**Background**

A network of prosthetics clinics lends complete right legs to people amputated through the hip joint. Each trial lasts some weeks. Then the hardware is refitted to the next wearer, who gets a new socket made from a scan of the pelvis. The legs get knocked, rained on and often realigned. The clinics need a hip disarticulation prosthesis: pelvic socket, hip, microprocessor-controlled knee and foot.

**Goals**

- Walk, sit and go down steps with a wearer of up to 100 kg. The toe must clear the floor without the wearer rising on the sound foot.
- Bend at least 115° at the hip and 110° at the knee, and put no more than 15 mm of material under the wearer's seat.
- Resist knee bending with at least 90 N·m from straight to a right angle, and check the hip with 30 N·m at heel strike.
- Let a seated wearer bring the foot up to put on a shoe.
- Run 40 hours between charges. If power fails, the knee must become stiff.
- Let a fitter change the socket within 30 minutes, with hand tools and without losing the alignment.

**Constraints**

- 200 legs a year.
- Works cost up to 5,000 dollars a leg; all tooling together up to 10,000 dollars.
- Mass up to 6 kg with the socket.
- Knee centre 540 mm above the floor and a foot for a 250 mm shoe last, to match the sound leg.
- Connections must suit the clinics' stock: four-screw pyramid adapters, 30 mm thigh tubes and 34 mm shin tubes, with at least 5° of alignment each way.
- Structural strength to ISO 10328, level P5.
- Outdoor use from 0 to 40 °C, with rain.
- The maker is a precision machine shop. It can't lay up fibre laminates.

## Design

## What one step asks of the leg

A 100 kg wearer puts about 1,000 N on the floor. The worst place is the front end of the foot's base plate, 139 mm ahead of the shin's axis.

- Ankle: 1,000 N × 0.139 m = 139 N·m. The 34 × 2 mm shin tube has a section modulus of 1,520 mm³, so it sees 91 MPa, or 410 MPa at the 4.5 kN of an ultimate P5 load. The 30 × 2 mm thigh tube starts 118 mm behind the load and sees 118 N·m / 1,155 mm³ = 102 MPa, or 460 MPa. The ultimate load also presses along the tubes: 4.5 kN / 201 mm² in the shin and 3.9 kN / 176 mm² in the leaning thigh add 22 MPa each, which makes about 430 and 480 MPa. 6061-T6 breaks near 310 MPa, so both tubes are 7075-T6, which yields near 500.
- Knee stop: 139 N·m / 0.028 m = 5.0 kN on the bumper shelf.
- Twist: 350 N sideways at the toe gives 49 N·m; I use 50.

## Three choices that set the layout

| Choice | Option | Verdict |
|---|---|---|
| Hip | One hinge under the socket | The wearer sits on it: the eye alone is 17 mm, over the 15 mm limit |
| | One hinge in front | Sits level, but the leg stays long in swing |
| | **Two links in front** | Lifts the leg as it swings |
| Knee resistance | Motor on the joint | 3.7 V × 1 Ah over 40 h is 93 mW, far too little |
| | **Oil damper, motors only on its valves** | The cell only steers |
| Knee frame | Milled from solid | Starts as a 229 × 93 × 66 mm block of 3.8 kg, nearly all swarf |
| | Die-cast | The die would take the tooling budget |
| | **Sand-cast** | One pattern and one core |

## A hip that lifts the toe

The rear link is 114 mm between hinges and the front link 70 mm between ball joints. With the thigh 28° forward, the leg hangs about 14 mm higher than on a single hinge at the upper axle. In sitting, the lower hinge swings from 112 mm below the upper one to 15 mm above it. The upper axis is tilted by 9°, which turns the thigh outward by about 5° at 30° of flexion. The front link therefore needs balls.

A damper hangs from a lug on the front link. Its 16 mm bore less the 8 mm rod leaves 151 mm². At 250 bar that is 3.8 kN, and its 9.5 mm lever at heel strike gives 36 N·m. Two polyurethane bands start the swing. In stance the front link's tail rests on a 19.5 × 12 mm pad at about 5 MPa, or 1.2 kN.

The hip's pyramid lies 70 mm ahead of the knee axis. Two 30° clamps, with their centres 140 mm apart along the thigh tube, bridge that: 140 × sin 30° = 70 mm.

## Braking the knee

The damper's relief valve opens at 220 bar. On a 20 mm bore that is 314 mm² × 22 MPa = 6.9 kN.

| Knee angle | Lever | Torque |
|---|---|---|
| 0° | 19.3 mm | 133 N·m |
| 60° | 23.9 mm | 165 N·m |
| 90° | 15.8 mm | 109 N·m |

A 16 mm bore would give only 70 N·m at 90°. The 6 mm cross pin carries 6.9 kN in double shear at 122 MPa. Each 20 × 11.5 mm knee bush carries half, at 15 MPa.

From straight to 125° the rod enters by 40 mm. Its volume moves the accumulator by 6.5 mm of its 11.5 mm; the rest is for the oil's growth with heat.

Two small gear motors turn the flexion and extension spools. The spools are pressure-balanced, so O-ring drag is the main load: about 3 N at 3 mm, or 0.01 N·m, against 0.03 N·m rated. If the cell fails, a 0.22 F capacitor turns the flexion valve to stance. Even 0.45 A for the full 0.18 s of travel costs it only 0.4 V, besides the drop in its own resistance.

The cell lies in the hollow knee axle, so it adds nothing to the knee's outline. Its holder is fixed to the frame, so its lead isn't twisted.

## Bringing the shoe within reach

A turntable above the knee lets the shin swing up across the lap. A sprung wedge locks it. At 50 N·m and a 20.3 mm lever the wedge takes 2.5 kN on about 8.5 mm², or 290 MPa, so wedge and notch are hardened. Its 6° flanks hold by friction.

## A foot bought in carbon

The shop can't lay up laminates, and springs of tempered steel fail. On a forefoot leaf of 6 mm at the root and 5.1 mm at the bend, toe load would give 149 N·m / 228 mm³ = 654 MPa and 112 N·m / 165 mm³ = 680 MPa there. The ultimate load makes that about 3,000 MPa, far more than the steel bears. So the foot is a bought carbon one with its own pyramid, proved to P5 and made for a 250 mm last.

The leg is drawn for a foot whose pyramid has its root 111 mm above the floor; another height changes only the shin tube's length. The shell hooks over the ends of the foot's base leaf, so its mould must wait until the foot is chosen.

## Who makes what from what

Eight kinds of small nylon covers and holders would leave 1,250 dollars for each mould, even with nothing else to tool. They are sintered.

| Pieces | Material | Process, and what it asks |
|---|---|---|
| Socket frame, liner | PA12 | Sintered from the scan; the frame's wall grows from 4.5 to 14 mm toward the hip |
| Covers, guard, board case | PA12 | Sintered and tumbled |
| Knee frame | Aluminium A356 | Sand-cast: 3.5 mm walls, 1.5° draft, 1.5 mm left on milled faces |
| Hip body, bracket, rear link, knee head, damper cylinders | Aluminium 7075-T6 | Milled; the knee cylinder turned first |
| Front link, tube clamps, ankle receiver | Titanium grade 5 | Milled or turned |
| Axles, trunnions, spools, rotator top | Stainless steel 420 | Turned, hardened, ground |
| Knee piston, rod guide, ported sleeve | Phosphor bronze | Turned |
| Thigh and shin tubes | Aluminium 7075-T6 | Drawn tube, skimmed |
| Foot shell | Polyurethane | Moulded on a last |

Bought parts include the carbon foot, the ball joints, lined bushes, seals, check and relief valves, gear motors, cell, sensors, buckles and screws.

## Leads and oil

There are no hoses: the oil runs in drilled ways shut by expansion plugs. Strain gauges at the ankle send their lead up inside the shin tube to a plug. Only the charging lead crosses the knee, in a hanging loop. The cell and angle-sensor sockets have different pitches, so their plugs can't be swapped.

## Assembly and lending on

1. Fill and close both dampers; fit motors and board to the knee's.
2. Bond the shin clamp into the knee frame. Pass the damper in through the calf opening, then fit trunnions, head, axle and cell.
3. Pull the shell over the foot; build the shin, rotator and thigh.
4. Pin the damper and front link into the hip body, fit the cover, then join the rear link and bracket.
5. Stack the leg from the foot up and bolt on the socket.

Two M8 bolts and two dowels hold the socket. The pyramids stay untouched. The dowel holes are placed within 0.02 mm, but the errors of two plates can put the spacing 0.04 mm out, and a 6.02 mm hole leaves an m6 dowel as little as 0.008 mm. For any hip to fit any socket, one dowel hole in the anchor plate, and one in the bracket that sits on the same dowels, must become a slot along the line of the two.

## Check against the brief

No leg may be released to a wearer before the leg described above, socket included, has passed P5.

| Target | Verdict |
|---|---|
| Hip 115°, knee 110° | Met: 130° and 125° |
| 15 mm under the seat | Met: 11.7 mm at the flat floor, frame and liner |
| Knee 90 N·m to a right angle | Met: 109 N·m at the weakest angle |
| Hip 30 N·m at heel strike | Met: 36 N·m |
| Toe clearance | To be tested; the linkage gives 14 mm |
| Shoe put on seated | Met: the rotator turns the shin up by 70°, which lifts the foot by 540 × (1 − cos 70°) = 355 mm |
| 40 hours | To be tested; 25 mA allowed, about 14 mA estimated |
| Stiff on power failure | To be tested; the capacitor has the charge |
| Socket change in 30 minutes | To be tested; two bolts, with the dowel slots still to be drawn |
| 6 kg | To be tested; the drawn parts come to about 5.2 kg, with 0.5 kg allowed for the bought foot without its shell |
| 540 mm knee, 250 mm foot | Met: 540 and 248 mm |
| Stock adapters and tubes, 5° | Met: 7° each way |
| 0 to 40 °C, rain | To be tested |
| ISO 10328 P5 | To be tested, socket included; by estimate 43 of 48 MPa at the socket frame, and 430 and 480 of 500 MPa at the shin and thigh tubes. The foot is bought proved to P5 |
| 5,000 and 10,000 dollars | Not costed; sand casting, sintered covers and bought motors serve it. Machining, bought parts and tooling must be priced for 200 legs a year before release |

The nylon socket is the price of having no laminates. With an 11 mm wall I estimate 12 MPa at its large window for 1,000 N, so a 4.5 kN ultimate load would give 54 MPa where nylon bears about 48. The wall round that window is therefore 3 mm thicker on the outside, at least a quarter at the window's edge. That brings 54 / 1.25 = 43 MPa and adds about 0.15 kg. As the 12 MPa is an estimate, only a load test can show that this is enough. The 48 MPa is also for a single pull at room temperature, so the wall must first be worked out again for 40 °C and for the repeated load of P5. The make of the carbon foot is still to be chosen; its price counts toward the 5,000 dollars. The thigh tube has only about 20 MPa in hand before it yields; if the metal bought yields below 500 MPa, its wall must grow. Of the other metal parts, the rear link, rotator base and bumper shelf have the least reserve, and no sum here shows that it is enough. At the ultimate load the shelf takes 4.5 × 5.0 = 22.5 kN; the stress in all three has to be calculated before any leg is lent. The liner is hard nylon, less kind to the skin than a flexible one. Changing the free swing range means taking off the hip cover.

design.py (build123d, millimetres) builds the pieces and their assembly, and ends with product, the parts list, where each made piece names the folder of its shop programs. Its other words: bodies: what moves as one, the first standing still; joins: how the copies of a body hold; joints: a tree, each at 0 in the pose drawn; stops: copies that meet at the end of a range; loops: pins that close a linkage; springs: their two ends; cables: drawn only; order: each copy with the way it comes from, and how far; show: about six seconds of the product at work; stands: false if it is held, hung or bolted down; mounted: what a wall, door or bench holds; carries: the load of its use; yearly: how many are made in a year; spec: the ratings, loads, sizes and flows of such a product; drives: what moves each axis; tolerances: datums, sizes and fits that matter, by piece. Part 1 of 4:

FILE: design.py
"""Hip disarticulation prosthesis, right side: pelvic socket, spatial four-bar hip, thigh rotator, microprocessor knee and spring foot."""

import functools
import math
from bisect import bisect
from collections import namedtuple
from itertools import accumulate

from build123d import *


sin = lambda degrees: math.sin(math.radians(degrees))
cos = lambda degrees: math.cos(math.radians(degrees))
tan = lambda degrees: math.tan(math.radians(degrees))

# ---- Fits, on the diameter
SLIP = 0.04
PRESS = 0.02
DRIVE, SEAT = 0.03, 0.04  # presses that alone hold a dowel, and a bearing or hub
JOURNAL = 0.02  # an f7 shaft in a lined bush
SWELL, PLUG_L = 0.025, 3  # an expansion plug or insert valve is drawn as it is once set, without its serrations
BOND = 0.1
LEAD_IN = 0.3
COARSE = {2.5: 0.45, 3: 0.5, 4: 0.7, 5: 0.8, 6: 1, 8: 1.25}
FINE = 1  # pitch of all large threads
RELIEF = 1.5  # width of a thread's relief
SEAL_LEAD, SEAL_CONE = 30, 0.5  # half angle and depth of the cones that a seal is pushed over
OILWAY = 3
PLUGS = {"Small plug": 4, "Middle plug": 5, "Large plug": 7, "Reservoir plug": 11}  # each seats on a step, 1 wider than the way that it shuts
GLIDE_RING_H, GLIDE_RING_W = 2.45, 2.2  # groove of a PTFE piston seal
ROD_D, ROD_THREAD, ROD_COVE, ROD_BUSH_BORE = 8, 6, 1, 8.03  # both dampers' rods

# ---- Modular pyramid and receiver (the trade's four-screw system); z = 0 at the pyramid's root
PYRAMID_TOP, PYRAMID_H, PYRAMID_POST, PYRAMID_UNDERCUT = 16, 11.5, 20, 8
PYRAMID_COVE = 2  # radius at the root of each face
DOME_R, DOME_D, DOME_H = 25, 35, 8.5
CAVITY_D, CAVITY_H, SEAT_D = 28, 13, 33  # room for 7 degrees of alignment each way
SET_SCREW_D, SET_SCREW_L, SET_SCREW_Z = 8, 14, 6.5  # tightened to 15 N m

# ---- Foot; z = 0 is the floor
SHELL_ROWS = [(-66, -30, 30, -3, 112, (3.6, 3), 26), (-15, -35, 32, -3, 114, (3.6, 3.4), 24), (22, -40, 32, -3, 102, (3.2, 3.6), 21), (48, -45, 32, -3, 75, (2.4, 3.6), 18),
              (70, -51, 33, -3, 57, (2.3, 3.6), 16), (95, -55, 35, -3, 43, (2.3, 3.6), 14), (118, -51, 35, -3, 33, (2.4, 3.6), 12), (156, -41, 32, -3, 25, (2.4, 3.6), 11)]
SHELL_ENDS = dict(start=28, end=22)
SHELL_WALL, SOLE, SHELL_H, SHELL_RIM = 1.8, 2.4, 89, 4
SHELL_TOP = [(-34, 0, 26), (-4, -1, 33.5), (18, -2.5, 29)]  # the flat rim, as circles (x, y, r)
SHELL_MOUTH = [(-33, 0, 20.5), (4, -1.5, 27)]
SHELL_WINDOW = [(-42, 78, 3), (-51, 22, 6), (84, 18, 2), (29, 77, 14)]
TOES = [(182, 17, 28, 23), (177, -5, 18, 18), (170, -20, 17, 17), (160, -33, 16, 16), (146, -44, 16, 16)]  # tip x, y, width, height
TOE_L, NAIL_SLOPE, NAIL_DEPTH = 62, 14, 0.9
LEAF_W = 38
BASE_LEAF_X, BASE_LEAF_Z, BASE_LEAF_T = (-54, 139), 7, 4.76
SHELL_LIP, SHELL_LIPS_X, SHELL_PADS_X = 2.8, (-45, 133), (-30, 108)  # the lips that hook over the base leaf's ends, and the cushions under heel and ball
FOOT_SPRING = [(-18, 62), (19, 62, 20), (75, 11, 30), (132, 11), (132, 17.3, 2), (78, 17.3, 36), (22, 70, 28), (-18, 70)]  # seen from the side
FOOT_SPRING_W, FOOT_BLOCK_D, FOOT_BLOCK_Z = 36, 40, 66
ANKLE_Z = 111  # the bought foot's height; the shin tube's length follows it

# ---- Shin
SHIN_TUBE_D, TUBE_WALL = 34, 2
ANKLE_D, ANKLE_H = 42, 24
ANKLE_SPIGOT_L, ANKLE_BORE = 35, 25
GAUGE_Z, GAUGE_L = 15, 9
SHIN_CLAMP_D, SHIN_CLAMP_L, SHIN_SPIGOT_D, SHIN_SPIGOT_L, SHIN_TUBE_STOP = 43, 48, 39, 20, 15
SHIN_EAR_L, BUNG_D, GAUGE_PLUG_D = 43.5, 28, 7
SHIN_LUG_X, SHIN_LUG_TOP, SHIN_LUG_ROOT, SHIN_SLIT, SHIN_SCREWS = -31, -14, 4.9, 3.2, [(-25.5, -23), (-25.5, -40)]
LUG_W = 16

# ---- Knee; the origin lies on its axis
KNEE_Z, KNEE_RANGE = 540, 125
FRAME_BOTTOM, FRAME_TOP, FRAME_RIM_END, FRAME_WALL, FRAME_DRAFT, FRAME_STOCK = -212, 17, (60, 6.5), 3.5, 1.5, 1.5
FRAME_ROWS = [(FRAME_BOTTOM, -22.5, 22.5, -22.5, 22.5, 2), (-183, -30, 24.5, -26, 26, 2.3), (-150, -39, 27, -30, 30, 2.7), (-122, -45, 28.5, -31.5, 31.5, 2.8), (-98, -47, 30, -32, 32, 2.9),
              (-64, -47, 34, -32.5, 32.5, 3), (-38, -47, 40, -33, 33, 3.2), (-13, -47, 45, -33, 33, 3.4), (6, -47, 46, -33, 33, 3.4), (26, -47, 42, -32, 32, 3.4)]
BUSH_BOSS = (-1, 1, FRAME_TOP)  # x, z and radius; over and behind the bush it fills the cheek to its rim
CHEEK_PAD = [(24, 34, (-7, -7)), (30, 76, (-12, -32))]  # y, diameter and centre of the face and the foot of the cone that roots that boss in the wall
CALF_OPENING = [(-63, -32, -53.5), (-52, -86, -9), (-70, -95, 0)]
HEAD_W, HUB_R, HEAD_TOP, HEAD_NOSE, HEAD_TAIL, HEAD_EDGE = 36, 14.5, 20.5, 35, -36, 0.4
HEAD_FORK_W, HEAD_FORK_X, NOSE_GAP_W, NOSE_GAP_X, HEAD_HEEL = 11.2, -11.6, 10, 16, 26
KNEE_AXLE_D, KNEE_AXLE_BORE, KNEE_AXLE_L = 20, 16.5, 59
KNEE_BUSH_D, KNEE_BUSH_L, KNEE_BUSH_FLANGE, THRUST_T = 23, 11.5, 30, 1.5
CELL_D, CELL_L, CELL_Y = 14.2, 52.5, -25  # protected 14500 cell
HOLDER_D, HOLDER_BORE, HOLDER_WALL, CELL_PLUG = 16, 14.4, 0.9, (9, 4, 2.9)
MAGNET_D, MAGNET_H = 6, 3  # magnetised across
AXLE_PLUG_L, GROMMET_D, GROMMET_BORE = 3.2, 15, 9.5
CAP_R, CAP_TIP_X, CAP_TIP_R, CAP_SEAT, CAP_T, CAP_HOLLOW = 14.5, 21.5, 5.8, 30, 4.2, 2.6
SHELF_X, SHELF_T, BUMPER_X, BUMPER_W, BUMPER_T, BUMPER_SET = (20.5, 38.5), 6, (21, 35), 35, 3, 0.1
LEAD_HOLE_D, LEAD_HOLE_SLOPE = 5.5, 45  # passes a three-way JST SH or SUR plug, and is filled with silicone round the lead
HEAD_COVER_ROWS = [(0, -30, 30, 12, 23, 5, 12), (10, -30, 30, 12, 23.5, 4.5, 12), (22, -29.5, 29.5, 12, 27, 3.2, 12), (45, -27, 27, 12, 29, 2.4, 12)]
HEAD_COVER_GAP = (0.8, 5)  # over the cheeks and over the rim's end
HEAD_COVER_SCREW, JACK_AT, JACK_LEAN = (28, 12), (35.5, 0, 25), 30
HEAD_EAR, KNEE_PIVOT_Z = (-23, 2, 7), -176
KNEE_ROD_PIN, PIN_D = (-21, 14), 6  # its lever is 19 mm in stance, 24 at 60 degrees and 16 at a right angle
TRUNNION_D, TRUNNION_THREAD, TRUNNION_SHANK, TRUNNION_HEAD, TRUNNION_SEAT = 8, 10, 12, 15, 23
TRUNNION_BOSS_D, TRUNNION_BOSS_Y = 20, SHIN_SPIGOT_D / 2 - 2 * FRAME_STOCK  # inside the frame, as cast

# ---- Knee damper; z runs up its axis from the pivot
KNEE_BORE, KNEE_CYLINDER_D, KNEE_LINER_D = 20, 29, 24
KNEE_CYLINDER_Z, KNEE_LINER_Z, KNEE_PISTON_Z, KNEE_PISTON_HUB = (11, 131), (52, 119), (108.5, 116.5), (15, 4)
KNEE_FLOOR_Z, ACCUMULATOR_Z, ACCUMULATOR_RANGE, ACCUMULATOR_POCKET = (40, 46), (27, 35), (-1.5, 10), (15, 5)
ACCUMULATOR_SPRING = dict(wire=1.3, outer=14.5, active_coils=4, free_length=29, fitted_length=ACCUMULATOR_Z[0] + ACCUMULATOR_POCKET[1] - KNEE_CYLINDER_Z[0])
EXTENSION_SPRING = dict(wire=1.5, outer=19, active_coils=8.5, free_length=84, fitted_length=KNEE_PISTON_Z[0] - KNEE_FLOOR_Z[1])
DAMPER_FOOT_W, DAMPER_FOOT_D, DAMPER_FOOT_Z, DAMPER_FOOT_THREAD, GLAND_THREAD = 18, 21, (-9, 17), 22, 26
BLOCK_X, BLOCK_W, BLOCK_Z = -28.5, 27, (32, 68)  # the valve block on the cylinder's back
INSERT_D, INSERT_L, INSERT_SEAT, INSERT_Y = 6, 8, 5, 4.5  # the check and relief valves
VALVE_X, VALVE_Y, VALVE_D, VALVE_Z, VALVE_PLAY, VALVE_RANGE = -20.5, 8, 6, (42, 70), 0.012, 110
VALVE_WINDOW, FEATHER_DEPTH, FEATHER_HEADING, VALVE_LUG, VALVE_LUG_HEADING = 2, 0.6, -25, (4.8, 1.8), 150
GALLERY_Z, FLEXION_PORT_Z, EXTENSION_PORT_Z = 38, 48.5, 56
MOTOR_PLATE_T, MOTOR_PLATE_SCREWS, MOTOR_SCREWS_APART = 5.5, (-17.5, -23.5), 9
MOTOR_COVER_TOP, MOTOR_COVER_WALL, MOTOR_COVER_STEP = 107.5, 1.3, (1.8, 76.5)  # over the plate it steps forward, clear of the frame
MOTOR_LEAD_WAY, RESERVE_SIZE, RESERVE_Z = (-18, -9.5, 102.3, 106), (10, 5, 12), 84
ROD_EYE_R, ROD_EYE_W, ROD_EYE_L = 6.5, 10, 18  # the rod's hole ends short of the bush
ROD_SEAL_D, ROD_SEAL_ROOM, ROD_GUIDE_D, ROD_GUIDE_L = 14, 4.4, 16, 4
BOARD_L, BOARD_W, BOARD_T, BOARD_AT, BOARD_GAP = 70, 24, 1.6, (-6, 67), 3
BOARD_HOLES, BEEPER_AT = [(-27, -1), (6, -3)], (-12.4, 6.2)
SOCKET_PITCH, SOCKET_WINDOW_H = {"SH": 1, "SUR": 0.8}, {"SH": 3.1, "SUR": 2.5}  # two JST series, so that the cell's plug can't enter the angle sensor's socket
BOARD_SOCKETS = {"cell": (21, 3, "SH"), "angle": (11, 3, "SUR"), "charger": (3.3, 4, "SH")}  # place along the front edge, ways and series
MOTOR_SOCKET_Y, GAUGE_SOCKET_Y, RESERVE_PADS = 5.5, 6, (10.4, -3.5)  # on the top and bottom edges
GAUGE_WAYS, GAUGE_SERIES = 4, "SUR"  # the charger's plug can't enter the gauges' socket
PLUG_MARGIN = 1.2  # of a window in the lid, on each side of its plug's ways
CASE_WALL, CASE_ROOM, CASE_HEAD, CASE_SCREWS = 1.1, 3.7, 5, [(-14, 43), (-14, 63)]  # room over the board and beyond its top edge

# ---- Rotator and thigh
ROTATOR_D, ROTATOR_FOOT_D, ROTATOR_H, ROTATOR_RISE = 50, 36, 21.3, 28
ROTATOR_FLOOR, ROTATOR_FLANGE_D, ROTATOR_FLANGE_T, ROTATOR_HUB_D, ROTATOR_THREAD, ROTATOR_RIM = 12.3, 45, 5, 41, 47, (19.5, 3.2)
LOCK_Z, LOCK_PIN_D, LOCK_TRAVEL, LOCK_HEADING = 8, 4, 3.1, 135
LOCK_DOG_X, LOCK_DOG_W, LOCK_DOG_Z, LOCK_WEDGE_W, LOCK_WEDGE = (17.1, 22.3), 8, 2.5, 10.4, 6  # its wedge locks itself at 6 degrees a side
BUTTON_D, BUTTON_SEAT, BUTTON_FLOOR, BUTTON_TOP = 10, 24, 32, 35.1
LOCK_SPRING = dict(wire=0.7, outer=7.6, active_coils=3, free_length=12, fitted_length=BUTTON_FLOOR - BUTTON_SEAT)
THIGH_TUBE_D, THIGH_TUBE_L, THIGH_LEAN = 30, 106, 30
CLAMP_BALL_R, CLAMP_BALL_Z, CLAMP_SEAT, CLAMP_END, CLAMP_D, CLAMP_SLIT = 21.5, 6, 17, 41.5, 34, 1.6
COLLAR_D, COLLAR_W, COLLAR_LUG_X, COLLAR_SCREW_X, COLLAR_SLIT = 39, 13, -30, -23.5, 3.2

# ---- Hip; (x, z) in the leg's plane, from the upper rear hinge
HIP_RANGE = 114  # the rear link's swing, which flexes the leg by 130 degrees
HIP_FOLD = 17.35  # the lower hinge's angle at full flexion
HIP_TILT, HIP_KINK = 9, 50  # the upper hinge's tilt gives 5 degrees of outward rotation at 30 of flexion and 6 at 37
LOWER_HINGE, LOWER_BALL, ROD_HEAD = (19, -112), (57, -70), (36, -64)  # the damper's lever is 38 mm in stance and 9.5 at heel strike
HIP_PIVOT, BAND_PIN, HIP_PYRAMID = (42, -144), (57, -144), (36, -165)
HIP_W, HIP_HUB_W, HIP_AXLE_D, BUSH_D, BUSH_L, ARM_T, FORK_GAP = 46, 31.9, 8, 10, 6.5, 6, 18
AXLE_SCREW_D, AXLE_SCREW_L, AXLE_SCREW_FLANGE = 4, 6, (9.4, 0.8)  # ISO 7380-2; its thread ends short of the axle's journal
Spherical = namedtuple("Spherical", "bore outside width ring ball spacer eye")
GE10, GE8 = Spherical(10, 19, 9, 6, 16, 13, 13), Spherical(8, 16, 8, 5, 13, 10.5, 11.5)  # spherical bearings to ISO 12240-1, with the diameter of their spacers and the radius of their eyes
HIP_BODY = [(19, -112, 10.5), (26.5, -147, 18), (48, -151, 14), (-16, -122, 80), (57, -70, 9), (8, -50, -43), (28, -93, 3)]
HIP_POCKETS = [(-18, 18, 48.5, -152.5), (-18, 18, 37, -136), (-13.3, 13.3, 27.3, -152.5), (-13.3, -3.3, 27.3, -155), (3.3, 13.3, 27.3, -155), (-8, 8, 24.8, -140)]  # sides, floor and lower end
NOSE_BOSS, HIP_COVER_STEP, HIP_COVER_DEPTH, HIP_COVER_WALL = (49, -79), 2, 6.5, 1.8
HIP_COVER_SEAM = [(36, -60), (46, -74), (56, -102), (66, -134)]
HIP_COVER_NOSE, HIP_COVER_SCREW_SLOPE = (59.7, -68, 11.5), -25
ARM_DEPTH, UPPER_EYE_R, LOWER_EYE_R, WEB_Z, WEB_FRONT = 11, 8.5, 10.5, (-78, -97), 0.5
GUARD_BACK, GUARD_W, GUARD_GAP, GUARD_FORK_Z = [(-12.5, 1, 3), (-18, -32, 90), (-17.5, -62, 90), (-11, -93, 2)], 43, 0.8, -64
GUARD_SCREW, GUARD_SCREW_SEAT = (9, -83), 4
LINK_T, LINK_EDGE = 12, 3
STOP_DROP, STOP_REACH, STOP_PAD_T, STOP_GROOVE_W = 5.5, (16.5, 36), 2.5, 14  # the tail's flat lies under and behind the upper ball; the pad bears 5 MPa in stance
CLEVIS_R, CLEVIS_W, CLEVIS_GAP, CLEVIS_FLOOR, CLEVIS_L = 8, 26, 16, 12.5, 20
BAND_CORD, BAND_PIN_D = 3, 4  # with the cover off, the bands are lifted off their pins

# ---- Hip upper part and its plates; z runs up the plate, x out of it
PLATE_LEAN, PLATE_BACK, PLATE_T, PLATE_W, PLATE_Z = 22, -11, 6.35, 44, (9, 64)
PLATE_BOLTS_Z, BRACKET_SCREW, HIP_DOWEL_AT = (28, 53), (12.5, 38), (10.5, 16)
UPPER_BALL, BRACKET_HUB_R, BRACKET_TOP, BRACKET_WEB_X = (30, 6), 8, 44, 4
BRACKET_FRONT = [(-3, -8, 3.2), (37, 0.5, 5), (-5, -3, 46.5), (1, 34, 10)]
LEDGE_X, LEDGE_Z = 16, 9
BRACKET_WINDOW = [(BRACKET_WEB_X + 3.3, LEDGE_Z + 3.3, 3.3), (16.5, LEDGE_Z + 3.3, 3.3), (BRACKET_WEB_X + 3.3, 32, 3.3)]
ANCHOR_W, ANCHOR_Z, ANCHOR_T, ANCHOR_COVER = 44, (8, 72), 7, 8  # the flange behind the socket's wall, and the wall that its boss passes

# ---- Hip damper; z runs up its axis from the pivot
HIP_BORE, HIP_SLEEVE_D, HIP_CYLINDER_D, HIP_SUMP_D, SLEEVE_THREAD = 16, 20, 26, 18, 22
HIP_CYLINDER_Z, HIP_SUMP_Z, HIP_SLEEVE_Z, HIP_PISTON_Z, HIP_PISTON_HUB = (5, 43), 6.5, (10.5, 36), (23.5, 30.5), (13, 3)
SLEEVE_NECK_D, SLEEVE_TOP, SLEEVE_FLATS, SLEEVE_ROOF, SLEEVE_SEAL_Z = 14, 46.5, 12, 32.5, (37, 40)
SLEEVE_PORTS = [(13.9, -50), (15.6, 0), (17.3, 50)]  # height and heading of the ports for 25, 18 and 12 degrees of free swing
RESERVOIR_X, RESERVOIR_D, COMPENSATOR_D, COMPENSATOR_L = 17, 10, 9.9, 20
HIP_LUG_R, HIP_CHECK_D, HIP_CHECK_L = 7, 4, 4
RIB_X, CHANNEL_X, CHANNEL_Y, MIDDLE_CHANNEL_X, LOWER_PORT_Z, UPPER_PORT_Z = 25, 14.5, 7.5, 18, 8.7, 31.5
THROTTLE_SPOTS = [(-CHANNEL_Y, UPPER_PORT_Z), (CHANNEL_Y, LOWER_PORT_Z)]  # stance, swing
THROTTLE_HEAD, THROTTLE_THREAD, THROTTLE_PITCH = (6, 4), 4, 0.5

# ---- Pelvic socket, from the hip's origin; rows are (z, back, front, outer side, far side, fullness, widest line)
PELVIS_Y = 88  # the wearer's midline
SOCKET_ROWS = [(z, *sizes, (2.5, 2.8, corner), PELVIS_Y) for z, *sizes, corner in [
    (-18, -160, -36, -24, 174, 3), (-2, -194, -18, -48, 198, 3.3), (18, -212, -9, -60, 214, 3.8), (45, -223, -4, -68, 228, 4.2), (78, -229, 1, -72, 240, 4.2), (110, -230, 2, -73, 246, 3.5), (140, -226, 3, -71, 244, 3),
    (175, -214, 2, -63, 236, 2.8), (205, -202, -1, -56, 228, 2.8), (226, -192, 0, -52, 224, 2.8)]]  # the last figure fills the corner that carries the hip
SOCKET_WALL, LINER_WALL, LINER_GAP = 4.5, 2.5, 0.2
SOCKET_THICKENING, SOCKET_FLOOR = (6.5, 6.5, 6.5, 6.5, 6.5, 6.5, 5, 2.5, 0.5, 0), 4.5  # row by row, nylon's wall grows inward toward the hip, and half as much at the back
FRAME_RIM, FRAME_EDGE_Y = 210, 80
SOCKET_BANDS, BAND_CROWN = [(115, 149), (180, 212)], 3
WINDOW_GROWTH, GROWTH_END = 3, (150, 180)  # the wall round the large window is thicker by a quarter, on the outside; this fades out between these heights
SOCKET_WINDOWS = [[(-197, 183, 4), (-208, 147, 4), (0, 147, 5), (-1, 180, 8)], [(-208, 118, 14), (-207, 60, 80), (-184, 22, 24), (-39, 10, 30), (-20, 84, 50), (-38, 116, 14)]]
SEAT_ROWS = [(0, -25, 25, 4, 67, 5), (6, -28, 29, 1, 79, 4), (14, -30, 34, 0, 91, 3.5), (26, -32, 40, 0, 100, 3), (50, -34, 44, 8, 100, 3)]  # by depth behind the connection plate
LEG_OPENING = [(74, -40), (84, 30, 90), (150, 116, 90), (270, 122), (270, -40)]  # for the sound leg
LINER_SLIT = [(84, -40), (270, -40), (270, 123), (104, 123, 16), (104, 260), (84, 260)]
CLOSURES = [(4, 194), (8, 149)]  # seat x and height of each buckle
BUCKLE_Y, BUCKLE_H, BUCKLE_W, STRAP_W, STRAP_T, STRAP_END, RIVETS_Y, RIVET_WALL = (36, 48, 80), 14, 26, 20, 2, 140, (42, 128), 3
STRAP_LIFT, STRAP_TIP, STRAP_TEETH, TOOTH_DEPTH, PAWL_Y = 4.8, 46, range(50, 120, 4), 0.8, 66  # the strap runs over the buckle's rivet

# ---- Dowel pins: diameter and length
DOWELS = {"Cross pin": (PIN_D, HEAD_W), "Upper ball pin": (10, 32), "Lower ball pin": (8, 40), "Damper pin": (PIN_D, 45), "Band pin": (BAND_PIN_D, 10), "Lock pin": (LOCK_PIN_D, 18),
          "Hip dowel": (6, 20)}
DOWEL_POSITION = 0.02  # of the hip dowels' holes, so that any hip goes on any socket

# ---- Frames


def slanted(start, end):
    """A frame at start (x, z) whose z axis points at end, and the distance between them."""
    return Pos(start[0], 0, start[1]) * Rot(0, math.degrees(math.atan2(end[0] - start[0], end[1] - start[1])), 0), math.dist(start, end)


def point(frame, x=0, y=0, z=0):
    return (frame * Pos(x, y, z)).position


def way(frame, x=0, y=0, z=0):
    return point(frame, x, y, z) - point(frame)


def facing(at, direction):
    """A frame at a point, with its z axis along a direction."""
    return Plane(at, z_dir=direction).location


def dome_z(d):
    """Height of the dome's surface at a diameter."""
    return math.sqrt(DOME_R**2 - (d / 2) ** 2) - math.sqrt(DOME_R**2 - (PYRAMID_POST / 2) ** 2)


X, Y, Z = Vector(1, 0, 0), Vector(0, 1, 0), Vector(0, 0, 1)
HAND = (-1, 1)  # outer side, inner side
UPRIGHT = Plane((0, 0, 0), x_dir=Z, z_dir=Y)  # for lofts whose rows run up
RECEIVER_FACE = dome_z(SEAT_D)
PLATE_FRONT = PLATE_BACK + PLATE_T
CHEEK_Y = HEAD_W / 2 + THRUST_T + SLIP
SHIN_TUBE_L = KNEE_Z + FRAME_BOTTOM + SHIN_TUBE_STOP - ANKLE_Z - ANKLE_H

FOOT = Location()
ANKLE = Pos(0, 0, ANKLE_Z)
KNEE = Pos(0, 0, KNEE_Z)
SHIN_CLAMP = KNEE * Pos(0, 0, FRAME_BOTTOM)
KNEE_DAMPER_IN_KNEE, KNEE_DAMPER_L = slanted((0, KNEE_PIVOT_Z), KNEE_ROD_PIN)
KNEE_DAMPER = KNEE * KNEE_DAMPER_IN_KNEE
BOARD = KNEE_DAMPER * Pos(BOARD_AT[0], BLOCK_W / 2 + BOARD_GAP, BOARD_AT[1]) * UPRIGHT.location
JACK_IN_KNEE = Pos(JACK_AT) * Rot(0, JACK_LEAN, 0)
KNEE_PYRAMID = KNEE * Pos(0, 0, HEAD_TOP + DOME_H)
ROTATOR = KNEE_PYRAMID * Rot(0, 0, LOCK_HEADING)
ROTATOR_TOP = KNEE_PYRAMID * Pos(0, 0, ROTATOR_RISE)
RECEIVER_IN_CLAMP = Rot(0, -THIGH_LEAN, 0) * Pos(0, 0, -CLAMP_BALL_Z)
LOWER_CLAMP = ROTATOR_TOP * RECEIVER_IN_CLAMP.inverse()
UPPER_CLAMP = LOWER_CLAMP * Pos(0, 0, THIGH_TUBE_L + 2 * CLAMP_SEAT) * Rot(0, 180, 0)
HIP = Pos(point(UPPER_CLAMP * RECEIVER_IN_CLAMP, z=-DOME_H) - Vector(HIP_PYRAMID[0], 0, HIP_PYRAMID[1]))
REAR_LINK_L = math.hypot(*LOWER_HINGE)
REAR_LEAN = math.degrees(math.atan2(LOWER_HINGE[0], -LOWER_HINGE[1]))
REAR_LINK = HIP * Rot(0, -REAR_LEAN, 0)
UPPER_HINGE_IN_LINK = Pos(0, -HIP_KINK * tan(HIP_TILT), 0) * Rot(HIP_TILT, 0, 0)
BRACKET = REAR_LINK * UPPER_HINGE_IN_LINK * Rot(0, REAR_LEAN + PLATE_LEAN, 0)
BRACKET_IN_HIP = HIP.inverse() * BRACKET
LOWER_AXLE = REAR_LINK * Pos(0, 0, -REAR_LINK_L)
UPPER_BALL_AT = BRACKET * Pos(UPPER_BALL[0], 0, UPPER_BALL[1])
LOWER_BALL_AT = HIP * Pos(LOWER_BALL[0], 0, LOWER_BALL[1])
LINK_RISE = point(UPPER_BALL_AT) - point(LOWER_BALL_AT)
FRONT_LINK = LOWER_BALL_AT * Rot(-math.degrees(math.atan2(LINK_RISE.Y, LINK_RISE.Z)), 0, 0)
HIP_DAMPER_IN_HIP, HIP_DAMPER_L = slanted(HIP_PIVOT, ROD_HEAD)
HIP_DAMPER = HIP * HIP_DAMPER_IN_HIP
CLEVIS = HIP_DAMPER * Pos(0, 0, HIP_DAMPER_L)
BALLS = [(UPPER_BALL_AT, GE10), (LOWER_BALL_AT, GE8), (CLEVIS, GE8)]
LINK_EYES = [point(FRONT_LINK.inverse() * place) for place, _ in BALLS]
STOP_IN_LINK = Pos(LINK_EYES[0].X, 0, LINK_EYES[0].Z - STOP_DROP)
STOP_IN_BRACKET = BRACKET.inverse() * FRONT_LINK * STOP_IN_LINK
BAND_IN_HIP, BAND_L = slanted(BAND_PIN, ROD_HEAD)
BAND_Y = CLEVIS_W / 2 + 0.3 + BAND_CORD / 2
CLEVIS_PIN_L = 2 * BAND_Y + BAND_CORD + 2


# ---- Sketches


def sketch(edges, plane):
    face = Face(Wire(edges))
    return plane * (face if face.normal_at().Z > 0 else -face)


def outline(corners, plane=Plane.XZ, broken=0.0):
    """A face through corners (x, y) or (x, y, radius). A bare number between two corners is the radius of an arc, positive where it turns left.
    broken: the chamfer on the plain outside corners of a turned section that runs counter-clockwise."""
    spots = [c for c in corners if isinstance(c, tuple)]
    bows = [n if not isinstance(n, tuple) else 0 for c, n in zip(corners, [*corners[1:], ()]) if isinstance(c, tuple)]
    ends, edges = [], []
    for k, c in enumerate(spots):
        p = Vector(c[:2])
        back, on = Vector(spots[k - 1][:2]) - p, Vector(spots[(k + 1) % len(spots)][:2]) - p
        a, b = back.normalized(), on.normalized()
        half = math.radians(a.get_angle(b)) / 2
        if len(c) > 2 and c[2]:
            ends.append((p + a * (c[2] / math.tan(half)), p + b * (c[2] / math.tan(half))))
            edges.append(Edge.make_three_point_arc(ends[-1][0], p + (a + b).normalized() * (c[2] / math.sin(half) - c[2]), ends[-1][1]))
        elif len(c) == 2 and broken and c[0] > 0 and b.cross(a).Z > 0.9 and min(back.length, on.length) > 2.2 * broken and not bows[k] and not bows[k - 1]:
            ends.append((p + a * broken, p + b * broken))
            edges.append(Edge.make_line(*ends[-1]))
        else:
            ends.append((p, p))
    for k, bow in enumerate(bows):
        a, b = ends[k][1], ends[(k + 1) % len(spots)][0]
        if bow:
            rise = math.copysign(abs(bow) - math.sqrt(bow**2 - ((b - a).length / 2) ** 2), bow)
            edges.append(Edge.make_three_point_arc(a, (a + b) / 2 + (b - a).normalized().cross(Z) * rise, b))
        elif (b - a).length > 1e-6:
            edges.append(Edge.make_line(a, b))
    return sketch(edges, plane)


def belt(circles, plane=Plane.XZ, grow=0.0):
    """A face whose edge runs counter-clockwise round circles (x, y, r), as a belt does; a negative r is a hollow, 0 a sharp corner."""
    circles = [(Vector(x, y), r + grow if r else 0) for x, y, r in circles]
    headings = [math.atan2((b - a).Y, (b - a).X) - math.acos((ra - rb) / (b - a).length) for (a, ra), (b, rb) in zip(circles, circles[1:] + circles[:1])]
    on = lambda k, angle: circles[k % len(circles)][0] + Vector(math.cos(angle), math.sin(angle)) * circles[k % len(circles)][1]
    edges = []
    for k, (_, r) in enumerate(circles):
        sweep = math.copysign((math.copysign(1, r) * (headings[k] - headings[k - 1])) % math.tau, r)
        if r:
            edges.append(Edge.make_three_point_arc(*(on(k, headings[k - 1] + sweep * f) for f in (0, 0.5, 1))))
        edges.append(Edge.make_line(on(k, headings[k]), on(k + 1, headings[k])))
    return sketch(edges, plane)


def oblong(x0, x1, y0, y1, plane=Plane.XY, r=0):
    return outline([(x0, y0, r), (x1, y0, r), (x1, y1, r), (x0, y1, r)], plane)


def disc(d, plane=Plane.XY, at=(0, 0)):
    return sketch([Edge.make_circle(d / 2, Plane(at))], plane)


def turned(corners):
    """The half section of a round piece, from corners (r, z) counter-clockwise, with its edges broken."""
    return outline(corners, broken=LEAD_IN)


def groove(r, root, z0, z1):
    """The four corners of a groove, from z0 to z1."""
    return [(r, z0, 0), (root, z0, 0), (root, z1, 0), (r, z1, 0)]


def ring_groove(d, cord, z, inside=False):
    """The groove of an O-ring that seals on diameter d, centred on z; it squeezes the cord by a sixth."""
    sense, width = -1 if inside else 1, {1: 1.5, 1.5: 2}[cord]
    return groove(d / 2, d / 2 - sense * round(cord * 5 / 6, 2), z - sense * width / 2, z + sense * width / 2)


def stud_up(d, z, length, pitch=FINE):
    """A threaded end that stands on a shoulder at z, with its relief."""
    return [(d / 2 - 0.7 * pitch, z, 0), (d / 2 - 0.7 * pitch, z + RELIEF, 0), (d / 2, z + RELIEF, 0), (d / 2, z + length)]


def stud_down(d, z, length, pitch=FINE):
    return [(c[0], 2 * z - c[1], *c[2:]) for c in stud_up(d, z, length, pitch)[::-1]]


def polar(r, heading):
    return r * cos(heading), r * sin(heading)


def flank(y):
    """The side view's plane at y; its normal points to -y."""
    return Plane.XZ.offset(-y)


def level(z):
    return Plane.XY.offset(z)


def frontal(x):
    return Plane.YZ.offset(x)


# ---- Holes

Bore = namedtuple("Bore", "kind at along d depth mouth thread pitch length", defaults=(0, 0, 0, 0))


def drilled(at, along, d, depth, mouth=0.0):
    """mouth: the width of the chamfer or countersink."""
    return Bore("drill", Vector(at), Vector(along), d, depth, mouth)


def reamed(at, along, d, depth, mouth=LEAD_IN):
    return Bore("ream", Vector(at), Vector(along), d, depth, mouth)


def bored(at, along, d, depth, mouth=LEAD_IN):
    """A seat with a flat floor."""
    return Bore("bore", Vector(at), Vector(along), d, depth, mouth)


def sunk(at, along, d, depth):
    """A counterbore."""
    return Bore("sink", Vector(at), Vector(along), d, depth)


def tapped(at, along, thread, length, depth=None, pitch=None):
    """Threads over M8 are fine and end on a flat floor."""
    pitch = pitch or COARSE.get(thread, FINE)
    return Bore("tap", Vector(at), Vector(along), round(thread - pitch + 0.01, 1), depth or length + 2.5 * pitch, 0, thread, pitch, length)


def chamfered(at, along, d):
    """The far mouth of a through hole."""
    return Bore("mouth", Vector(at), Vector(along), d, LEAD_IN + 0.1, LEAD_IN)


def coned(at, along, d, mouth):
    """The cone that leads an O-ring from a thread's core down into its bore."""
    return Bore("cone", Vector(at), Vector(along), d, mouth / tan(SEAL_LEAD) + 0.1, mouth)


def threaded_mouth(at, along, thread, length, bore):
    """A thread that is wide enough for an O-ring to pass it untouched, and the cone under it."""
    core = tapped(at, along, thread, length, length + 1.5 * FINE)
    return [core, coned(core.at + core.along * core.depth, along, bore, (core.d - bore) / 2)]


def plug_seat(way):
    """The step in an oilway's mouth on which its plug is set."""
    return reamed(way.at, way.along, way.d + 1, PLUG_L + 0.3, 0)


def through(frame, width, d, make=reamed):
    """A hole along the frame's y axis through a width, chamfered at both mouths."""
    return [make(point(frame, y=-width / 2), way(frame, y=1), d, width + 1), chamfered(point(frame, y=width / 2), way(frame, y=-1), d)]


def drill(holes):
    """Cuts holes in the piece that is being built."""
    for h in holes:
        r = h.d / 2
        tip = r * tan(31) if h.kind in ("drill", "ream") or 0 < h.thread <= 8 else 0
        mouth = [(h.thread / 2, 0), (h.thread / 2, h.length), (r, h.length)] if h.thread else [(r + h.mouth, 0), (r, h.mouth / tan(SEAL_LEAD if h.kind == "cone" else 45))] if h.mouth else [(r, 0)]
        revolve(facing(h.at, h.along) * outline([(0, 0), *mouth, (r, h.depth), (0, h.depth + tip)]), Axis(h.at, h.along), mode=Mode.SUBTRACT)


# ---- Lofts


def section(x, y0, y1, z0, z1, n, mid, slope):
    """The outline across X at x: y0 to y1 wide at height mid, z0 to z1 high. n: 2 an ellipse, 3 full, 6 nearly square, as (above, below toward y0, below toward y1). Both halves lean in from mid by slope, the draft."""
    y, half, edges = (y0 + y1) / 2, (y1 - y0) / 2, []
    for high, powers in ((z1 - mid, (n[0], n[0])), (z0 - mid, (n[2], n[1]))):
        if abs(high) < 1e-6:
            edges.append(Edge.make_line((x, y1, mid), (x, y0, mid)))
            continue
        lean = min(slope * abs(high), 0.6 * half)
        turns = [k * math.pi / 400 for k in range(401)]
        power = lambda t: 2 / powers[t > math.pi / 2]
        rise = [abs(math.sin(t)) ** power(t) if 0 < k < 400 else 0 for k, t in enumerate(turns)]
        fine = [Vector(x, y + (half - lean * r) * math.copysign(abs(math.cos(t)) ** power(t), math.cos(t)), mid + high * r) for t, r in zip(turns, rise)]
        run = [0, *accumulate((b - a).length for a, b in zip(fine, fine[1:]))]
        spots = [(bisect(run, s := run[-1] * k / 12) - 1, s) for k in range(1, 12)]
        points = [fine[0], *(fine[i] + (fine[i + 1] - fine[i]) * ((s - run[i]) / (run[i + 1] - run[i])) for i, s in spots), fine[-1]]
        ways = [Vector(0, -lean, sense * high).normalized() * (run[-1] / 12) for sense in (1, -1)]
        edges.append(Edge.make_spline(points, ways, parameters=list(range(13)), scale=False))
    return Wire(edges)


def rounded(s, depth):
    """Rows that close the end s as a dome of that depth."""
    x, y0, y1, z0, z1, n, mid = s
    y = (y0 + y1) / 2
    return [(x + depth * (1 - math.sqrt(1 - f * f)), y + (y0 - y) * f, y + (y1 - y) * f, mid + (z0 - mid) * f, mid + (z1 - mid) * f, n, mid) for f in (0.12, 0.2, 0.3, 0.4, 0.5, 0.6, 0.7, 0.8, 0.87, 0.93, 0.97, 0.99, 1)]


def even(rows, step):
    """Rows at even steps, on curves that pass through the given ones and never overshoot them."""
    fullness = lambda n: (*n, n[-1])[:3] if isinstance(n, tuple) else (n, n, n)
    flat = [(*r[:5], *fullness(r[5]), r[6]) for r in rows]
    steps = [math.hypot(b[0] - a[0], max(abs(v - u) for u, v in zip(a[1:5], b[1:5]))) for a, b in zip(flat, flat[1:])]
    rates = [[(v - u) / h for u, v in zip(a, b)] for a, b, h in zip(flat, flat[1:], steps)]
    slopes = [rates[0], *([2 * p * q / (p + q) if p * q > 0 else 0 for p, q in zip(a, b)] for a, b in zip(rates, rates[1:])), rates[-1]]
    out, count = [], max(round(sum(steps) / step), 20)
    for i in range(count):
        s, k = i * sum(steps) / (count - 1), 0
        while k < len(steps) - 1 and s > steps[k]:
            s, k = s - steps[k], k + 1
        t, h = s / steps[k], steps[k]
        r = [(1 + 2 * t) * (1 - t) ** 2 * a + t * (1 - t) ** 2 * h * p + t * t * (3 - 2 * t) * b + t * t * (t - 1) * h * q for a, b, p, q in zip(flat[k], flat[k + 1], slopes[k], slopes[k + 1])]
        out.append((*r[:5], tuple(r[5:8]), r[8]))
    return out


def laid(rows, wall, start, end, past, step=12):
    rows = [(*r[:5], r[5] if len(r) > 5 else 2.5, r[6] if len(r) > 6 else (r[3] + r[4]) / 2) for r in rows]
    if wall:
        slope = lambda k, i: (rows[min(k + 1, len(rows) - 1)][i] - rows[max(k - 1, 0)][i]) / (rows[min(k + 1, len(rows) - 1)][0] - rows[max(k - 1, 0)][0])
        rows = [(r[0], *(r[i] + wall * math.hypot(1, slope(k, i)) * (1 if i % 2 else -1) for i in range(1, 5)), *r[5:]) for k, r in enumerate(rows)]
    for sense, how in ((1, start), (-1, end)):
        first, rest = (rows[0], rows[1:]) if sense > 0 else (rows[-1], rows[-2::-1])
        first = (first[0] + sense * (-past * bool(wall) if how is None else wall), *first[1:])
        rows = ((rounded(first, sense * (how - wall)) if how else [first]) + rest)[::sense]
    return even(rows, step)


def body(rows, wall=0.0, start=None, end=None, past=1.0, draft=0.0, at=Plane.XY):
    """A smooth solid along X through rows (x, y0, y1, z0, z1, n, mid). start, end: the depth of the dome that closes that end, 0 for a flat end.
    With wall: the room inside, which runs past an open end. at: where X, Y and Z lie."""
    return Solid.make_loft([at * section(*r, tan(draft)) for r in laid(rows, wall, start, end, past)])


# ---- Pyramids and receivers


def pyramid_profile(dome_d):
    """From the dome's rim to the axis."""
    return [(dome_d / 2, dome_z(dome_d)), DOME_R, (PYRAMID_POST / 2, 0), (PYRAMID_POST / 2, PYRAMID_H), (0, PYRAMID_H)]


PYRAMID_ROOT = PYRAMID_TOP / 2 - PYRAMID_H * tan(PYRAMID_UNDERCUT)


def pyramid_flats():
    """Cuts the four undercut faces, each with a cove at its root."""
    for k in range(4):
        extrude(Rot(0, 0, 90 * k) * outline([(PYRAMID_ROOT, 0, PYRAMID_COVE), (PYRAMID_POST, 0), (PYRAMID_POST, PYRAMID_H), (PYRAMID_TOP / 2, PYRAMID_H)]), PYRAMID_POST, both=True, mode=Mode.SUBTRACT)


def add_pyramid(place):
    """Adds a dome with its pyramid, in one piece with what it stands on."""
    with BuildPart(mode=Mode.PRIVATE) as pyramid:
        revolve(outline([(0, -DOME_H), (DOME_D / 2, -DOME_H), *pyramid_profile(DOME_D)]), Axis.Z)
        pyramid_flats()
    add(place * pyramid.part)


RECEIVER_SEAT = [(CAVITY_D / 2, dome_z(CAVITY_D)), -DOME_R, (SEAT_D / 2, RECEIVER_FACE)]


def set_screws(receiver):
    """The four set screws of a receiver, each square on a face of the pyramid."""
    face = Pos(PYRAMID_TOP / 2 - (PYRAMID_H - SET_SCREW_Z) * tan(PYRAMID_UNDERCUT), 0, SET_SCREW_Z) * Rot(0, 90 + PYRAMID_UNDERCUT, 0)
    return [receiver * Rot(0, 0, 90 * k) * face * Pos(0, 0, SET_SCREW_L) for k in range(4)]


def set_screw_holes(receiver):
    return [tapped(point(s, z=4.5), way(s, z=-1), SET_SCREW_D, SET_SCREW_L + 2.5, SET_SCREW_L + 4.5) for s in set_screws(receiver)]


# ---- Foot

@functools.cache
def foot_skin():
    """The outside of the shell, before it is hollowed."""
    with BuildPart() as skin:
        add(body(SHELL_ROWS, **SHELL_ENDS))
        for tip, y, wide, high in TOES:
            rows = [(tip - TOE_L, y - wide / 3 + 2, y + wide / 3 + 2, 6, high, 2.2, 11), (tip - TOE_L / 2, y - wide / 2, y + wide / 2, 1, high + 4, 2.2, 11), (tip, y - wide / 2, y + wide / 2, 0.5, high, 2.3, 9)]
            add(body(rows, end=wide * 0.55))
        for tip, y, wide, high in TOES:
            nail = Pos(tip - 0.75 * wide, y, high + 0.6 - NAIL_DEPTH) * Rot(0, NAIL_SLOPE, 0)
            extrude(nail * oblong(0, 0.75 * wide, -0.3 * wide, 0.3 * wide, r=0.2 * wide), 4, mode=Mode.SUBTRACT)
        extrude(oblong(-90, 200, -70, 70), -10, mode=Mode.SUBTRACT)
        extrude(oblong(-90, 200, -70, 70, level(SHELL_H - SHELL_RIM / 2)), 50, mode=Mode.SUBTRACT)
        add(foot_rim())
    return skin.part


def base_leaf_outline():
    return oblong(*BASE_LEAF_X, -LEAF_W / 2, LEAF_W / 2, level(BASE_LEAF_Z), 10)

def foot_rim():
    with BuildPart() as rim:
        extrude(belt([*SHELL_TOP, SHELL_TOP[1]], level(SHELL_H - SHELL_RIM), grow=1), SHELL_RIM)
        fillet(rim.edges().group_by(Axis.Z)[-1], 1.5)
    return rim.part


@functools.cache
def foot_room():
    """The hollow of the shell, with its mouth."""
    with BuildPart() as room:
        add(body(SHELL_ROWS, SHELL_WALL, **SHELL_ENDS))
        extrude(oblong(-90, 200, -70, 70, level(SOLE)), SHELL_H - SHELL_RIM - 0.5 - SOLE, mode=Mode.INTERSECT)
        top = BASE_LEAF_Z + BASE_LEAF_T + SHELL_LIP
        for end, lip, pad, half in zip((-90, 200), SHELL_LIPS_X, SHELL_PADS_X, (LEAF_W, LEAF_W / 2 + 3)):
            extrude(outline([(end, 0), (pad, 0), (pad, BASE_LEAF_Z), (lip, BASE_LEAF_Z), (lip, top), (end, top)]), half, both=True, mode=Mode.SUBTRACT)
        extrude(base_leaf_outline(), BASE_LEAF_T)
        extrude(belt(SHELL_MOUTH, level(SHELL_H - 2 * SHELL_RIM)), 4 * SHELL_RIM)
    return room.part


def foot_window():
    with BuildPart() as window:
        extrude(outline(SHELL_WINDOW, flank(-12)), 70)
        extrude(oblong(-90, 200, -14, 0), SHELL_H, mode=Mode.SUBTRACT)
    return window.part


def make_foot_shell():
    with BuildPart() as shell:
        add(foot_skin())
        add(foot_room(), mode=Mode.SUBTRACT)
        add(foot_window(), mode=Mode.SUBTRACT)
    return shell.part


def make_carbon_foot():
    """Bought, and drawn by its outline only: base leaf, spring, and the block with its pyramid."""
    with BuildPart() as foot:
        extrude(base_leaf_outline(), BASE_LEAF_T)
        extrude(outline(FOOT_SPRING), FOOT_SPRING_W / 2, both=True)
        extrude(disc(FOOT_BLOCK_D, level(FOOT_BLOCK_Z)), ANKLE_Z - DOME_H - FOOT_BLOCK_Z)
        add_pyramid(ANKLE)
    return foot.part


# ---- Shin

ANKLE_HOLES = set_screw_holes(Location())


def make_ankle_receiver():
    """The strain gauges sit in its bore, between the set screws and the tube."""
    spigot, top = SHIN_TUBE_D / 2 - TUBE_WALL - BOND / 2, ANKLE_H + ANKLE_SPIGOT_L
    with BuildPart() as receiver:
        revolve(turned([(ANKLE_D / 2 - 1.5, RECEIVER_FACE), (ANKLE_D / 2, RECEIVER_FACE + 2.5), (ANKLE_D / 2, CAVITY_H, 12), (SHIN_TUBE_D / 2 + 1, ANKLE_H - 2), (SHIN_TUBE_D / 2 + 1, ANKLE_H), (spigot, ANKLE_H), (spigot, top),
                        (ANKLE_BORE / 2, top), (ANKLE_BORE / 2, CAVITY_H, 0), (CAVITY_D / 2, CAVITY_H), *RECEIVER_SEAT]), Axis.Z)
        drill(ANKLE_HOLES)
    return receiver.part


def make_tube(outside, inside, length):
    with BuildPart() as tube:
        extrude(disc(outside), length)
        if inside:
            extrude(disc(inside), length, mode=Mode.SUBTRACT)
    return tube.part


def coil(spring):
    return make_tube(spring["outer"], spring["outer"] - 2 * spring["wire"], spring["fitted_length"])


def make_accumulator_spring():
    return coil(ACCUMULATOR_SPRING)


def make_extension_spring():
    return coil(EXTENSION_SPRING)


def make_lock_spring():
    return coil(LOCK_SPRING)


def make_shin_tube():
    return make_tube(SHIN_TUBE_D, SHIN_TUBE_D - 2 * TUBE_WALL, SHIN_TUBE_L)


def pinch_holes(x, z, s):
    """A clearance hole in the half of a slit lug on side s, a thread in the other half."""
    return [drilled((x, s * LUG_W / 2, z), -Y * s, 5.3, LUG_W / 2 - 1), tapped((x, 0, z), -Y * s, 5, LUG_W / 2 + 2, LUG_W / 2 + 3.5)]


def lugged(d, lug_x, root, plane):
    """A ring's outline with the lug of its pinch screw on -x."""
    y = LUG_W / 2 + root
    x = -math.sqrt((d / 2 + root + 0.01) ** 2 - y**2)
    return belt([(0, 0, d / 2), (x, y, -root), (lug_x + 2, LUG_W / 2 - 2, 2), (lug_x + 2, 2 - LUG_W / 2, 2), (x, -y, -root)], plane)


SHIN_EAR_Y = DAMPER_FOOT_W / 2 + 1.1
SHIN_CLAMP_HOLES = [bored((0, 0, -SHIN_CLAMP_L), Z, SHIN_TUBE_D + SLIP, SHIN_CLAMP_L + SHIN_TUBE_STOP), sunk((0, 0, SHIN_TUBE_STOP), Z, BUNG_D, SHIN_SPIGOT_L + 1 - SHIN_TUBE_STOP),
                    *(h for x, z in SHIN_SCREWS for h in pinch_holes(x, z, 1)), *(tapped((0, s * SHIN_SPIGOT_D / 2, KNEE_PIVOT_Z - FRAME_BOTTOM), -Y * s, TRUNNION_THREAD, 11.5, 13) for s in HAND)]
SHIN_SLIT_TOP = SHIN_LUG_TOP + 6


def make_shin_clamp():
    """Its spigot runs on as two ears; the trunnions screw into them through the frame's wall, and so bolt it in."""
    with BuildPart() as clamp:
        extrude(disc(SHIN_CLAMP_D), -SHIN_CLAMP_L)
        extrude(lugged(SHIN_CLAMP_D, SHIN_LUG_X, SHIN_LUG_ROOT, level(SHIN_LUG_TOP)), -SHIN_CLAMP_L - SHIN_LUG_TOP)
        extrude(disc(SHIN_SPIGOT_D - BOND), SHIN_EAR_L)
        extrude(oblong(-30, 30, -SHIN_EAR_Y, SHIN_EAR_Y, level(SHIN_SPIGOT_L)), SHIN_EAR_L, mode=Mode.SUBTRACT)
        drill(SHIN_CLAMP_HOLES)
        extrude(belt([(0, SHIN_SLIT_TOP, SHIN_SLIT / 2), (0, -SHIN_CLAMP_L - 5, SHIN_SLIT / 2)], Plane.YZ), SHIN_LUG_X - 1, mode=Mode.SUBTRACT)
    return clamp.part


BUNG_SIZES = (BUNG_D + 0.6, GAUGE_PLUG_D - 0.4, SHIN_SPIGOT_L + 1 - SHIN_TUBE_STOP)


def make_shin_bung():
    """Holds the socket for the gauges' lead, and keeps water out of the shin tube."""
    return make_tube(*BUNG_SIZES)


# ---- Knee frame and head

CAP_OUTLINE = [(0, 0, CAP_R), (20, -21, -14), (CAP_TIP_X, 0, CAP_TIP_R), (20, 21, -14)]
FRAME_LEAD_HOLES = [drilled((CAP_TIP_X - 0.5, s * (CAP_SEAT + 3), 3 * tan(LEAD_HOLE_SLOPE)), (0, -s * cos(LEAD_HOLE_SLOPE), -sin(LEAD_HOLE_SLOPE)), LEAD_HOLE_D, 19) for s in HAND]
FRAME_DRAIN = drilled((-31, 0, FRAME_BOTTOM + SHIN_SPIGOT_L + 2), X, 3, 9)
FRAME_HOLES = [
    *through(Location(), 2 * CAP_SEAT, KNEE_BUSH_D, bored),
    *(sunk((0, s * (TRUNNION_SEAT + 5), KNEE_PIVOT_Z), -Y * s, TRUNNION_HEAD + 0.5, 5) for s in HAND),
    *through(Pos(0, 0, KNEE_PIVOT_Z), 2 * TRUNNION_SEAT, TRUNNION_SHANK),
    *FRAME_LEAD_HOLES, FRAME_DRAIN,
    bored((0, 0, FRAME_BOTTOM), Z, SHIN_SPIGOT_D, SHIN_EAR_L + 3)]
CHEEK_CUTS = [(SHELF_X[1], SHELF_T / 2), (SHELF_X[0], -FRAME_TOP)]  # how far forward and down the cheeks are milled, over the shelf and behind it


@functools.cache
def frame_skin():
    return body(FRAME_ROWS, draft=FRAME_DRAFT, at=UPRIGHT)


def frame_opening(plane=Plane.XZ):
    """What lies above the frame's rim and behind its cheeks, seen from the side."""
    edge = [(x, z, -r) for x, z, r in [(*FRAME_RIM_END, 0), (0, 0, FRAME_TOP), *CALF_OPENING]]
    return belt([*edge[::-1], (FRAME_RIM_END[0], 45, 0), (CALF_OPENING[-1][0], 45, 0)], plane)


@functools.cache
def frame_room():
    """The hollow as cast: less the shelf for the bumpers, the pads in the cheeks, and the bosses for the bushes, the trunnions and the shin clamp."""
    with BuildPart() as room:
        add(body(FRAME_ROWS, FRAME_WALL, draft=FRAME_DRAFT, at=UPRIGHT))
        for s in HAND:
            extrude(belt([BUSH_BOSS, (CAP_TIP_X, 0, 8.5)], flank(s * (CHEEK_Y - FRAME_STOCK))), 20, dir=Y * s, mode=Mode.SUBTRACT)
            loft([disc(d, flank(s * y), at) for y, d, at in CHEEK_PAD], mode=Mode.SUBTRACT)
            extrude(disc(TRUNNION_BOSS_D, flank(s * TRUNNION_BOSS_Y), (0, KNEE_PIVOT_Z)), 20, dir=Y * s, mode=Mode.SUBTRACT)
        extrude(oblong(KNEE_BUSH_FLANGE / 2, SHELF_X[1] - 7, -FRAME_TOP, -SHELF_T / 2, Plane.XZ), CHEEK_Y + FRAME_STOCK, both=True)  # room for the head's heel
        extrude(oblong(SHELF_X[0] - FRAME_STOCK, 60, -SHELF_T / 2, SHELF_T / 2 + FRAME_STOCK, Plane.XZ), CAP_SEAT + 5, both=True, mode=Mode.SUBTRACT)
        extrude(disc(70, level(FRAME_BOTTOM - 5)), SHIN_SPIGOT_L + 5, mode=Mode.SUBTRACT)
        extrude(disc(SHIN_SPIGOT_D - 3, level(FRAME_BOTTOM - 5)), SHIN_SPIGOT_L + 8)
    return room.part


def cheek_cut(front, floor):
    return oblong(-26, front, -CHEEK_Y, CHEEK_Y, level(floor), 4.9)


def make_knee_frame():
    with BuildPart() as frame:
        add(frame_skin())
        add(frame_room(), mode=Mode.SUBTRACT)
        extrude(frame_opening(), 40, both=True, mode=Mode.SUBTRACT)
        for cut in CHEEK_CUTS:
            extrude(cheek_cut(*cut), 40, mode=Mode.SUBTRACT)
        for s in HAND:
            extrude(belt(CAP_OUTLINE, flank(s * CAP_SEAT)), 6, dir=Y * s, mode=Mode.SUBTRACT)
        drill(FRAME_HOLES)
    return frame.part


def make_axle_cap():
    """Its hollow holds the angle sensor on the outer side and the cell's lead on the inner side."""
    with BuildPart() as cap:
        extrude(belt(CAP_OUTLINE, Plane.XY, grow=-BOND), CAP_T)
        fillet(cap.edges().group_by(Axis.Z)[-1], 1.2)
        extrude(belt(CAP_OUTLINE, Plane.XY, grow=-1.3), CAP_HOLLOW, mode=Mode.SUBTRACT)
    return cap.part


KNEE_HEAD_HOLES = [*through(Location(), HEAD_W, KNEE_AXLE_D - JOURNAL - SEAT, bored), *through(Pos(KNEE_ROD_PIN[0], 0, KNEE_ROD_PIN[1]), HEAD_W, PIN_D - DRIVE),
                   *(tapped((HEAD_COVER_SCREW[0], s * HEAD_COVER_SCREW[1], HEAD_TOP), -Z, 3, 7) for s in HAND)]
HEAD_SLOT_TOP = HEAD_TOP + 0.4
HEAD_SLOTS = [(HEAD_TAIL - 10, HEAD_FORK_X, -HEAD_FORK_W / 2, HEAD_FORK_W / 2), (NOSE_GAP_X, HEAD_NOSE + 10, -NOSE_GAP_W / 2, NOSE_GAP_W / 2)]  # for the rod and for the charging socket


def head_outline():
    """The nose lands on the shelf's upper bumper in extension, the heel on the lower one at full flexion."""
    reach = SHELF_T / 2 + BUMPER_T - BUMPER_SET
    hollow = math.sqrt((HUB_R + 5.05) ** 2 - (reach - 5) ** 2)
    folded = lambda along, across, r: (along * cos(KNEE_RANGE) + across * sin(KNEE_RANGE), across * cos(KNEE_RANGE) - along * sin(KNEE_RANGE), r)
    return [(HEAD_NOSE - 3, HEAD_TOP - 3, 3), (HEAD_EAR[0], HEAD_TOP - 12, 12), (HEAD_TAIL + 2.5, 12.5, 2.5), (HEAD_TAIL - 1, 3, -6.5), HEAD_EAR, folded(HEAD_HEEL, -reach - 2, 2), folded(hollow, 5 - reach, -5),
            (0, 0, HUB_R), (hollow, reach - 5, -5), (HEAD_NOSE - 1, reach + 1, 1)]


def make_knee_head():
    with BuildPart() as head:
        extrude(belt(head_outline()), HEAD_W / 2, both=True)
        chamfer([e for f in head.faces().filter_by(Axis.Y) for e in f.edges()], HEAD_EDGE)
        add_pyramid(Pos(0, 0, HEAD_TOP + DOME_H))
        for slot in HEAD_SLOTS:
            extrude(oblong(*slot, level(HEAD_SLOT_TOP), 4.9), -50, mode=Mode.SUBTRACT)
        drill(KNEE_HEAD_HOLES)
    return head.part


def make_head_cover():
    (near, far), (x, z) = HEAD_COVER_GAP, FRAME_RIM_END
    with BuildPart() as cover:
        add(body(HEAD_COVER_ROWS, end=20))
        extrude(belt([(0, 0, FRAME_TOP + near), (x, -z, 0), (x, z + far, 0)]), 40, both=True, mode=Mode.SUBTRACT)
        extrude(oblong(-10, HEAD_NOSE + 0.3, -HEAD_W / 2 - 0.2, HEAD_W / 2 + 0.2), HEAD_TOP, mode=Mode.SUBTRACT)
        revolve(outline([(0, HEAD_TOP), (ROTATOR_FOOT_D / 2 + 3.5, HEAD_TOP), (ROTATOR_FOOT_D / 2 + 15.5, HEAD_TOP + 12), (0, HEAD_TOP + 12)]), Axis.Z, mode=Mode.SUBTRACT)  # room to lean the rotator by 7 degrees
        drill([sunk(point(JACK_IN_KNEE, z=8), way(JACK_IN_KNEE, z=-1), d, depth) for d, depth in ((10.8, 8), (8 + BOND, 20))])
        drill([sunk((HEAD_COVER_SCREW[0], s * HEAD_COVER_SCREW[1], 40), -Z, d, 40 - z) for s in HAND for d, z in ((6.2, HEAD_TOP + 2), (3.4, 10))])
    return cover.part


def make_knee_axle():
    """Hollow: it turns round the cell's holder."""
    bore, r = KNEE_AXLE_BORE / 2, (KNEE_AXLE_D - JOURNAL) / 2
    with BuildPart() as axle:
        revolve(turned([(bore, 0), (r, 0), (r, KNEE_AXLE_L), (bore, KNEE_AXLE_L)]), Axis.Z)
    return axle.part


def make_magnet_holder():
    """Shuts the axle's outer end."""
    r, seat = (KNEE_AXLE_BORE - BOND) / 2, (MAGNET_D + BOND) / 2
    with BuildPart() as holder:
        revolve(turned([(seat, 0), (r, 0), (r, AXLE_PLUG_L), (seat, AXLE_PLUG_L)]), Axis.Z)
    return holder.part


def make_cell_holder():
    """Its flange lies on the frame under the inner cap, so the cell and its lead stand still while the axle turns."""
    floor = CELL_Y - CAP_SEAT
    with BuildPart() as holder:
        extrude(belt(CAP_OUTLINE, Plane.XY, grow=-1.6), HOLDER_WALL)
        extrude(oblong(CAP_TIP_X - 4.5, 40, -20, 20), HOLDER_WALL, mode=Mode.SUBTRACT)
        extrude(disc(HOLDER_D), floor - HOLDER_WALL)
        drill([sunk((0, 0, 1), -Z, HOLDER_BORE, 1 - floor), sunk((0, 0, 0), -Z, GROMMET_BORE, 2 - floor)])
    return holder.part


def make_cell_grommet():
    """Holds the cell in, and its plug; it is pulled out to change the cell."""
    return make_tube(GROMMET_D, GROMMET_BORE, AXLE_PLUG_L)


def make_knee_bumper():
    with BuildPart() as bumper:
        extrude(oblong(*BUMPER_X, -BUMPER_W / 2, BUMPER_W / 2, r=2), BUMPER_T)
    return bumper.part


TRUNNION_Z = (3, SHIN_EAR_Y, SHIN_SPIGOT_D / 2, TRUNNION_SEAT, TRUNNION_SEAT + 2.5)  # tip, thread, shank, seat, top
TRUNNION_KEY = (5, 4)  # hexagon socket: across flats, depth


def hex_socket(across, depth, top):
    """Cuts a hexagon socket, without the drilled room for the broach's chips under it."""
    with BuildSketch(level(top)) as hexagon:
        RegularPolygon(across / 2, 6, major_radius=False)
    extrude(hexagon.sketch, -depth, mode=Mode.SUBTRACT)
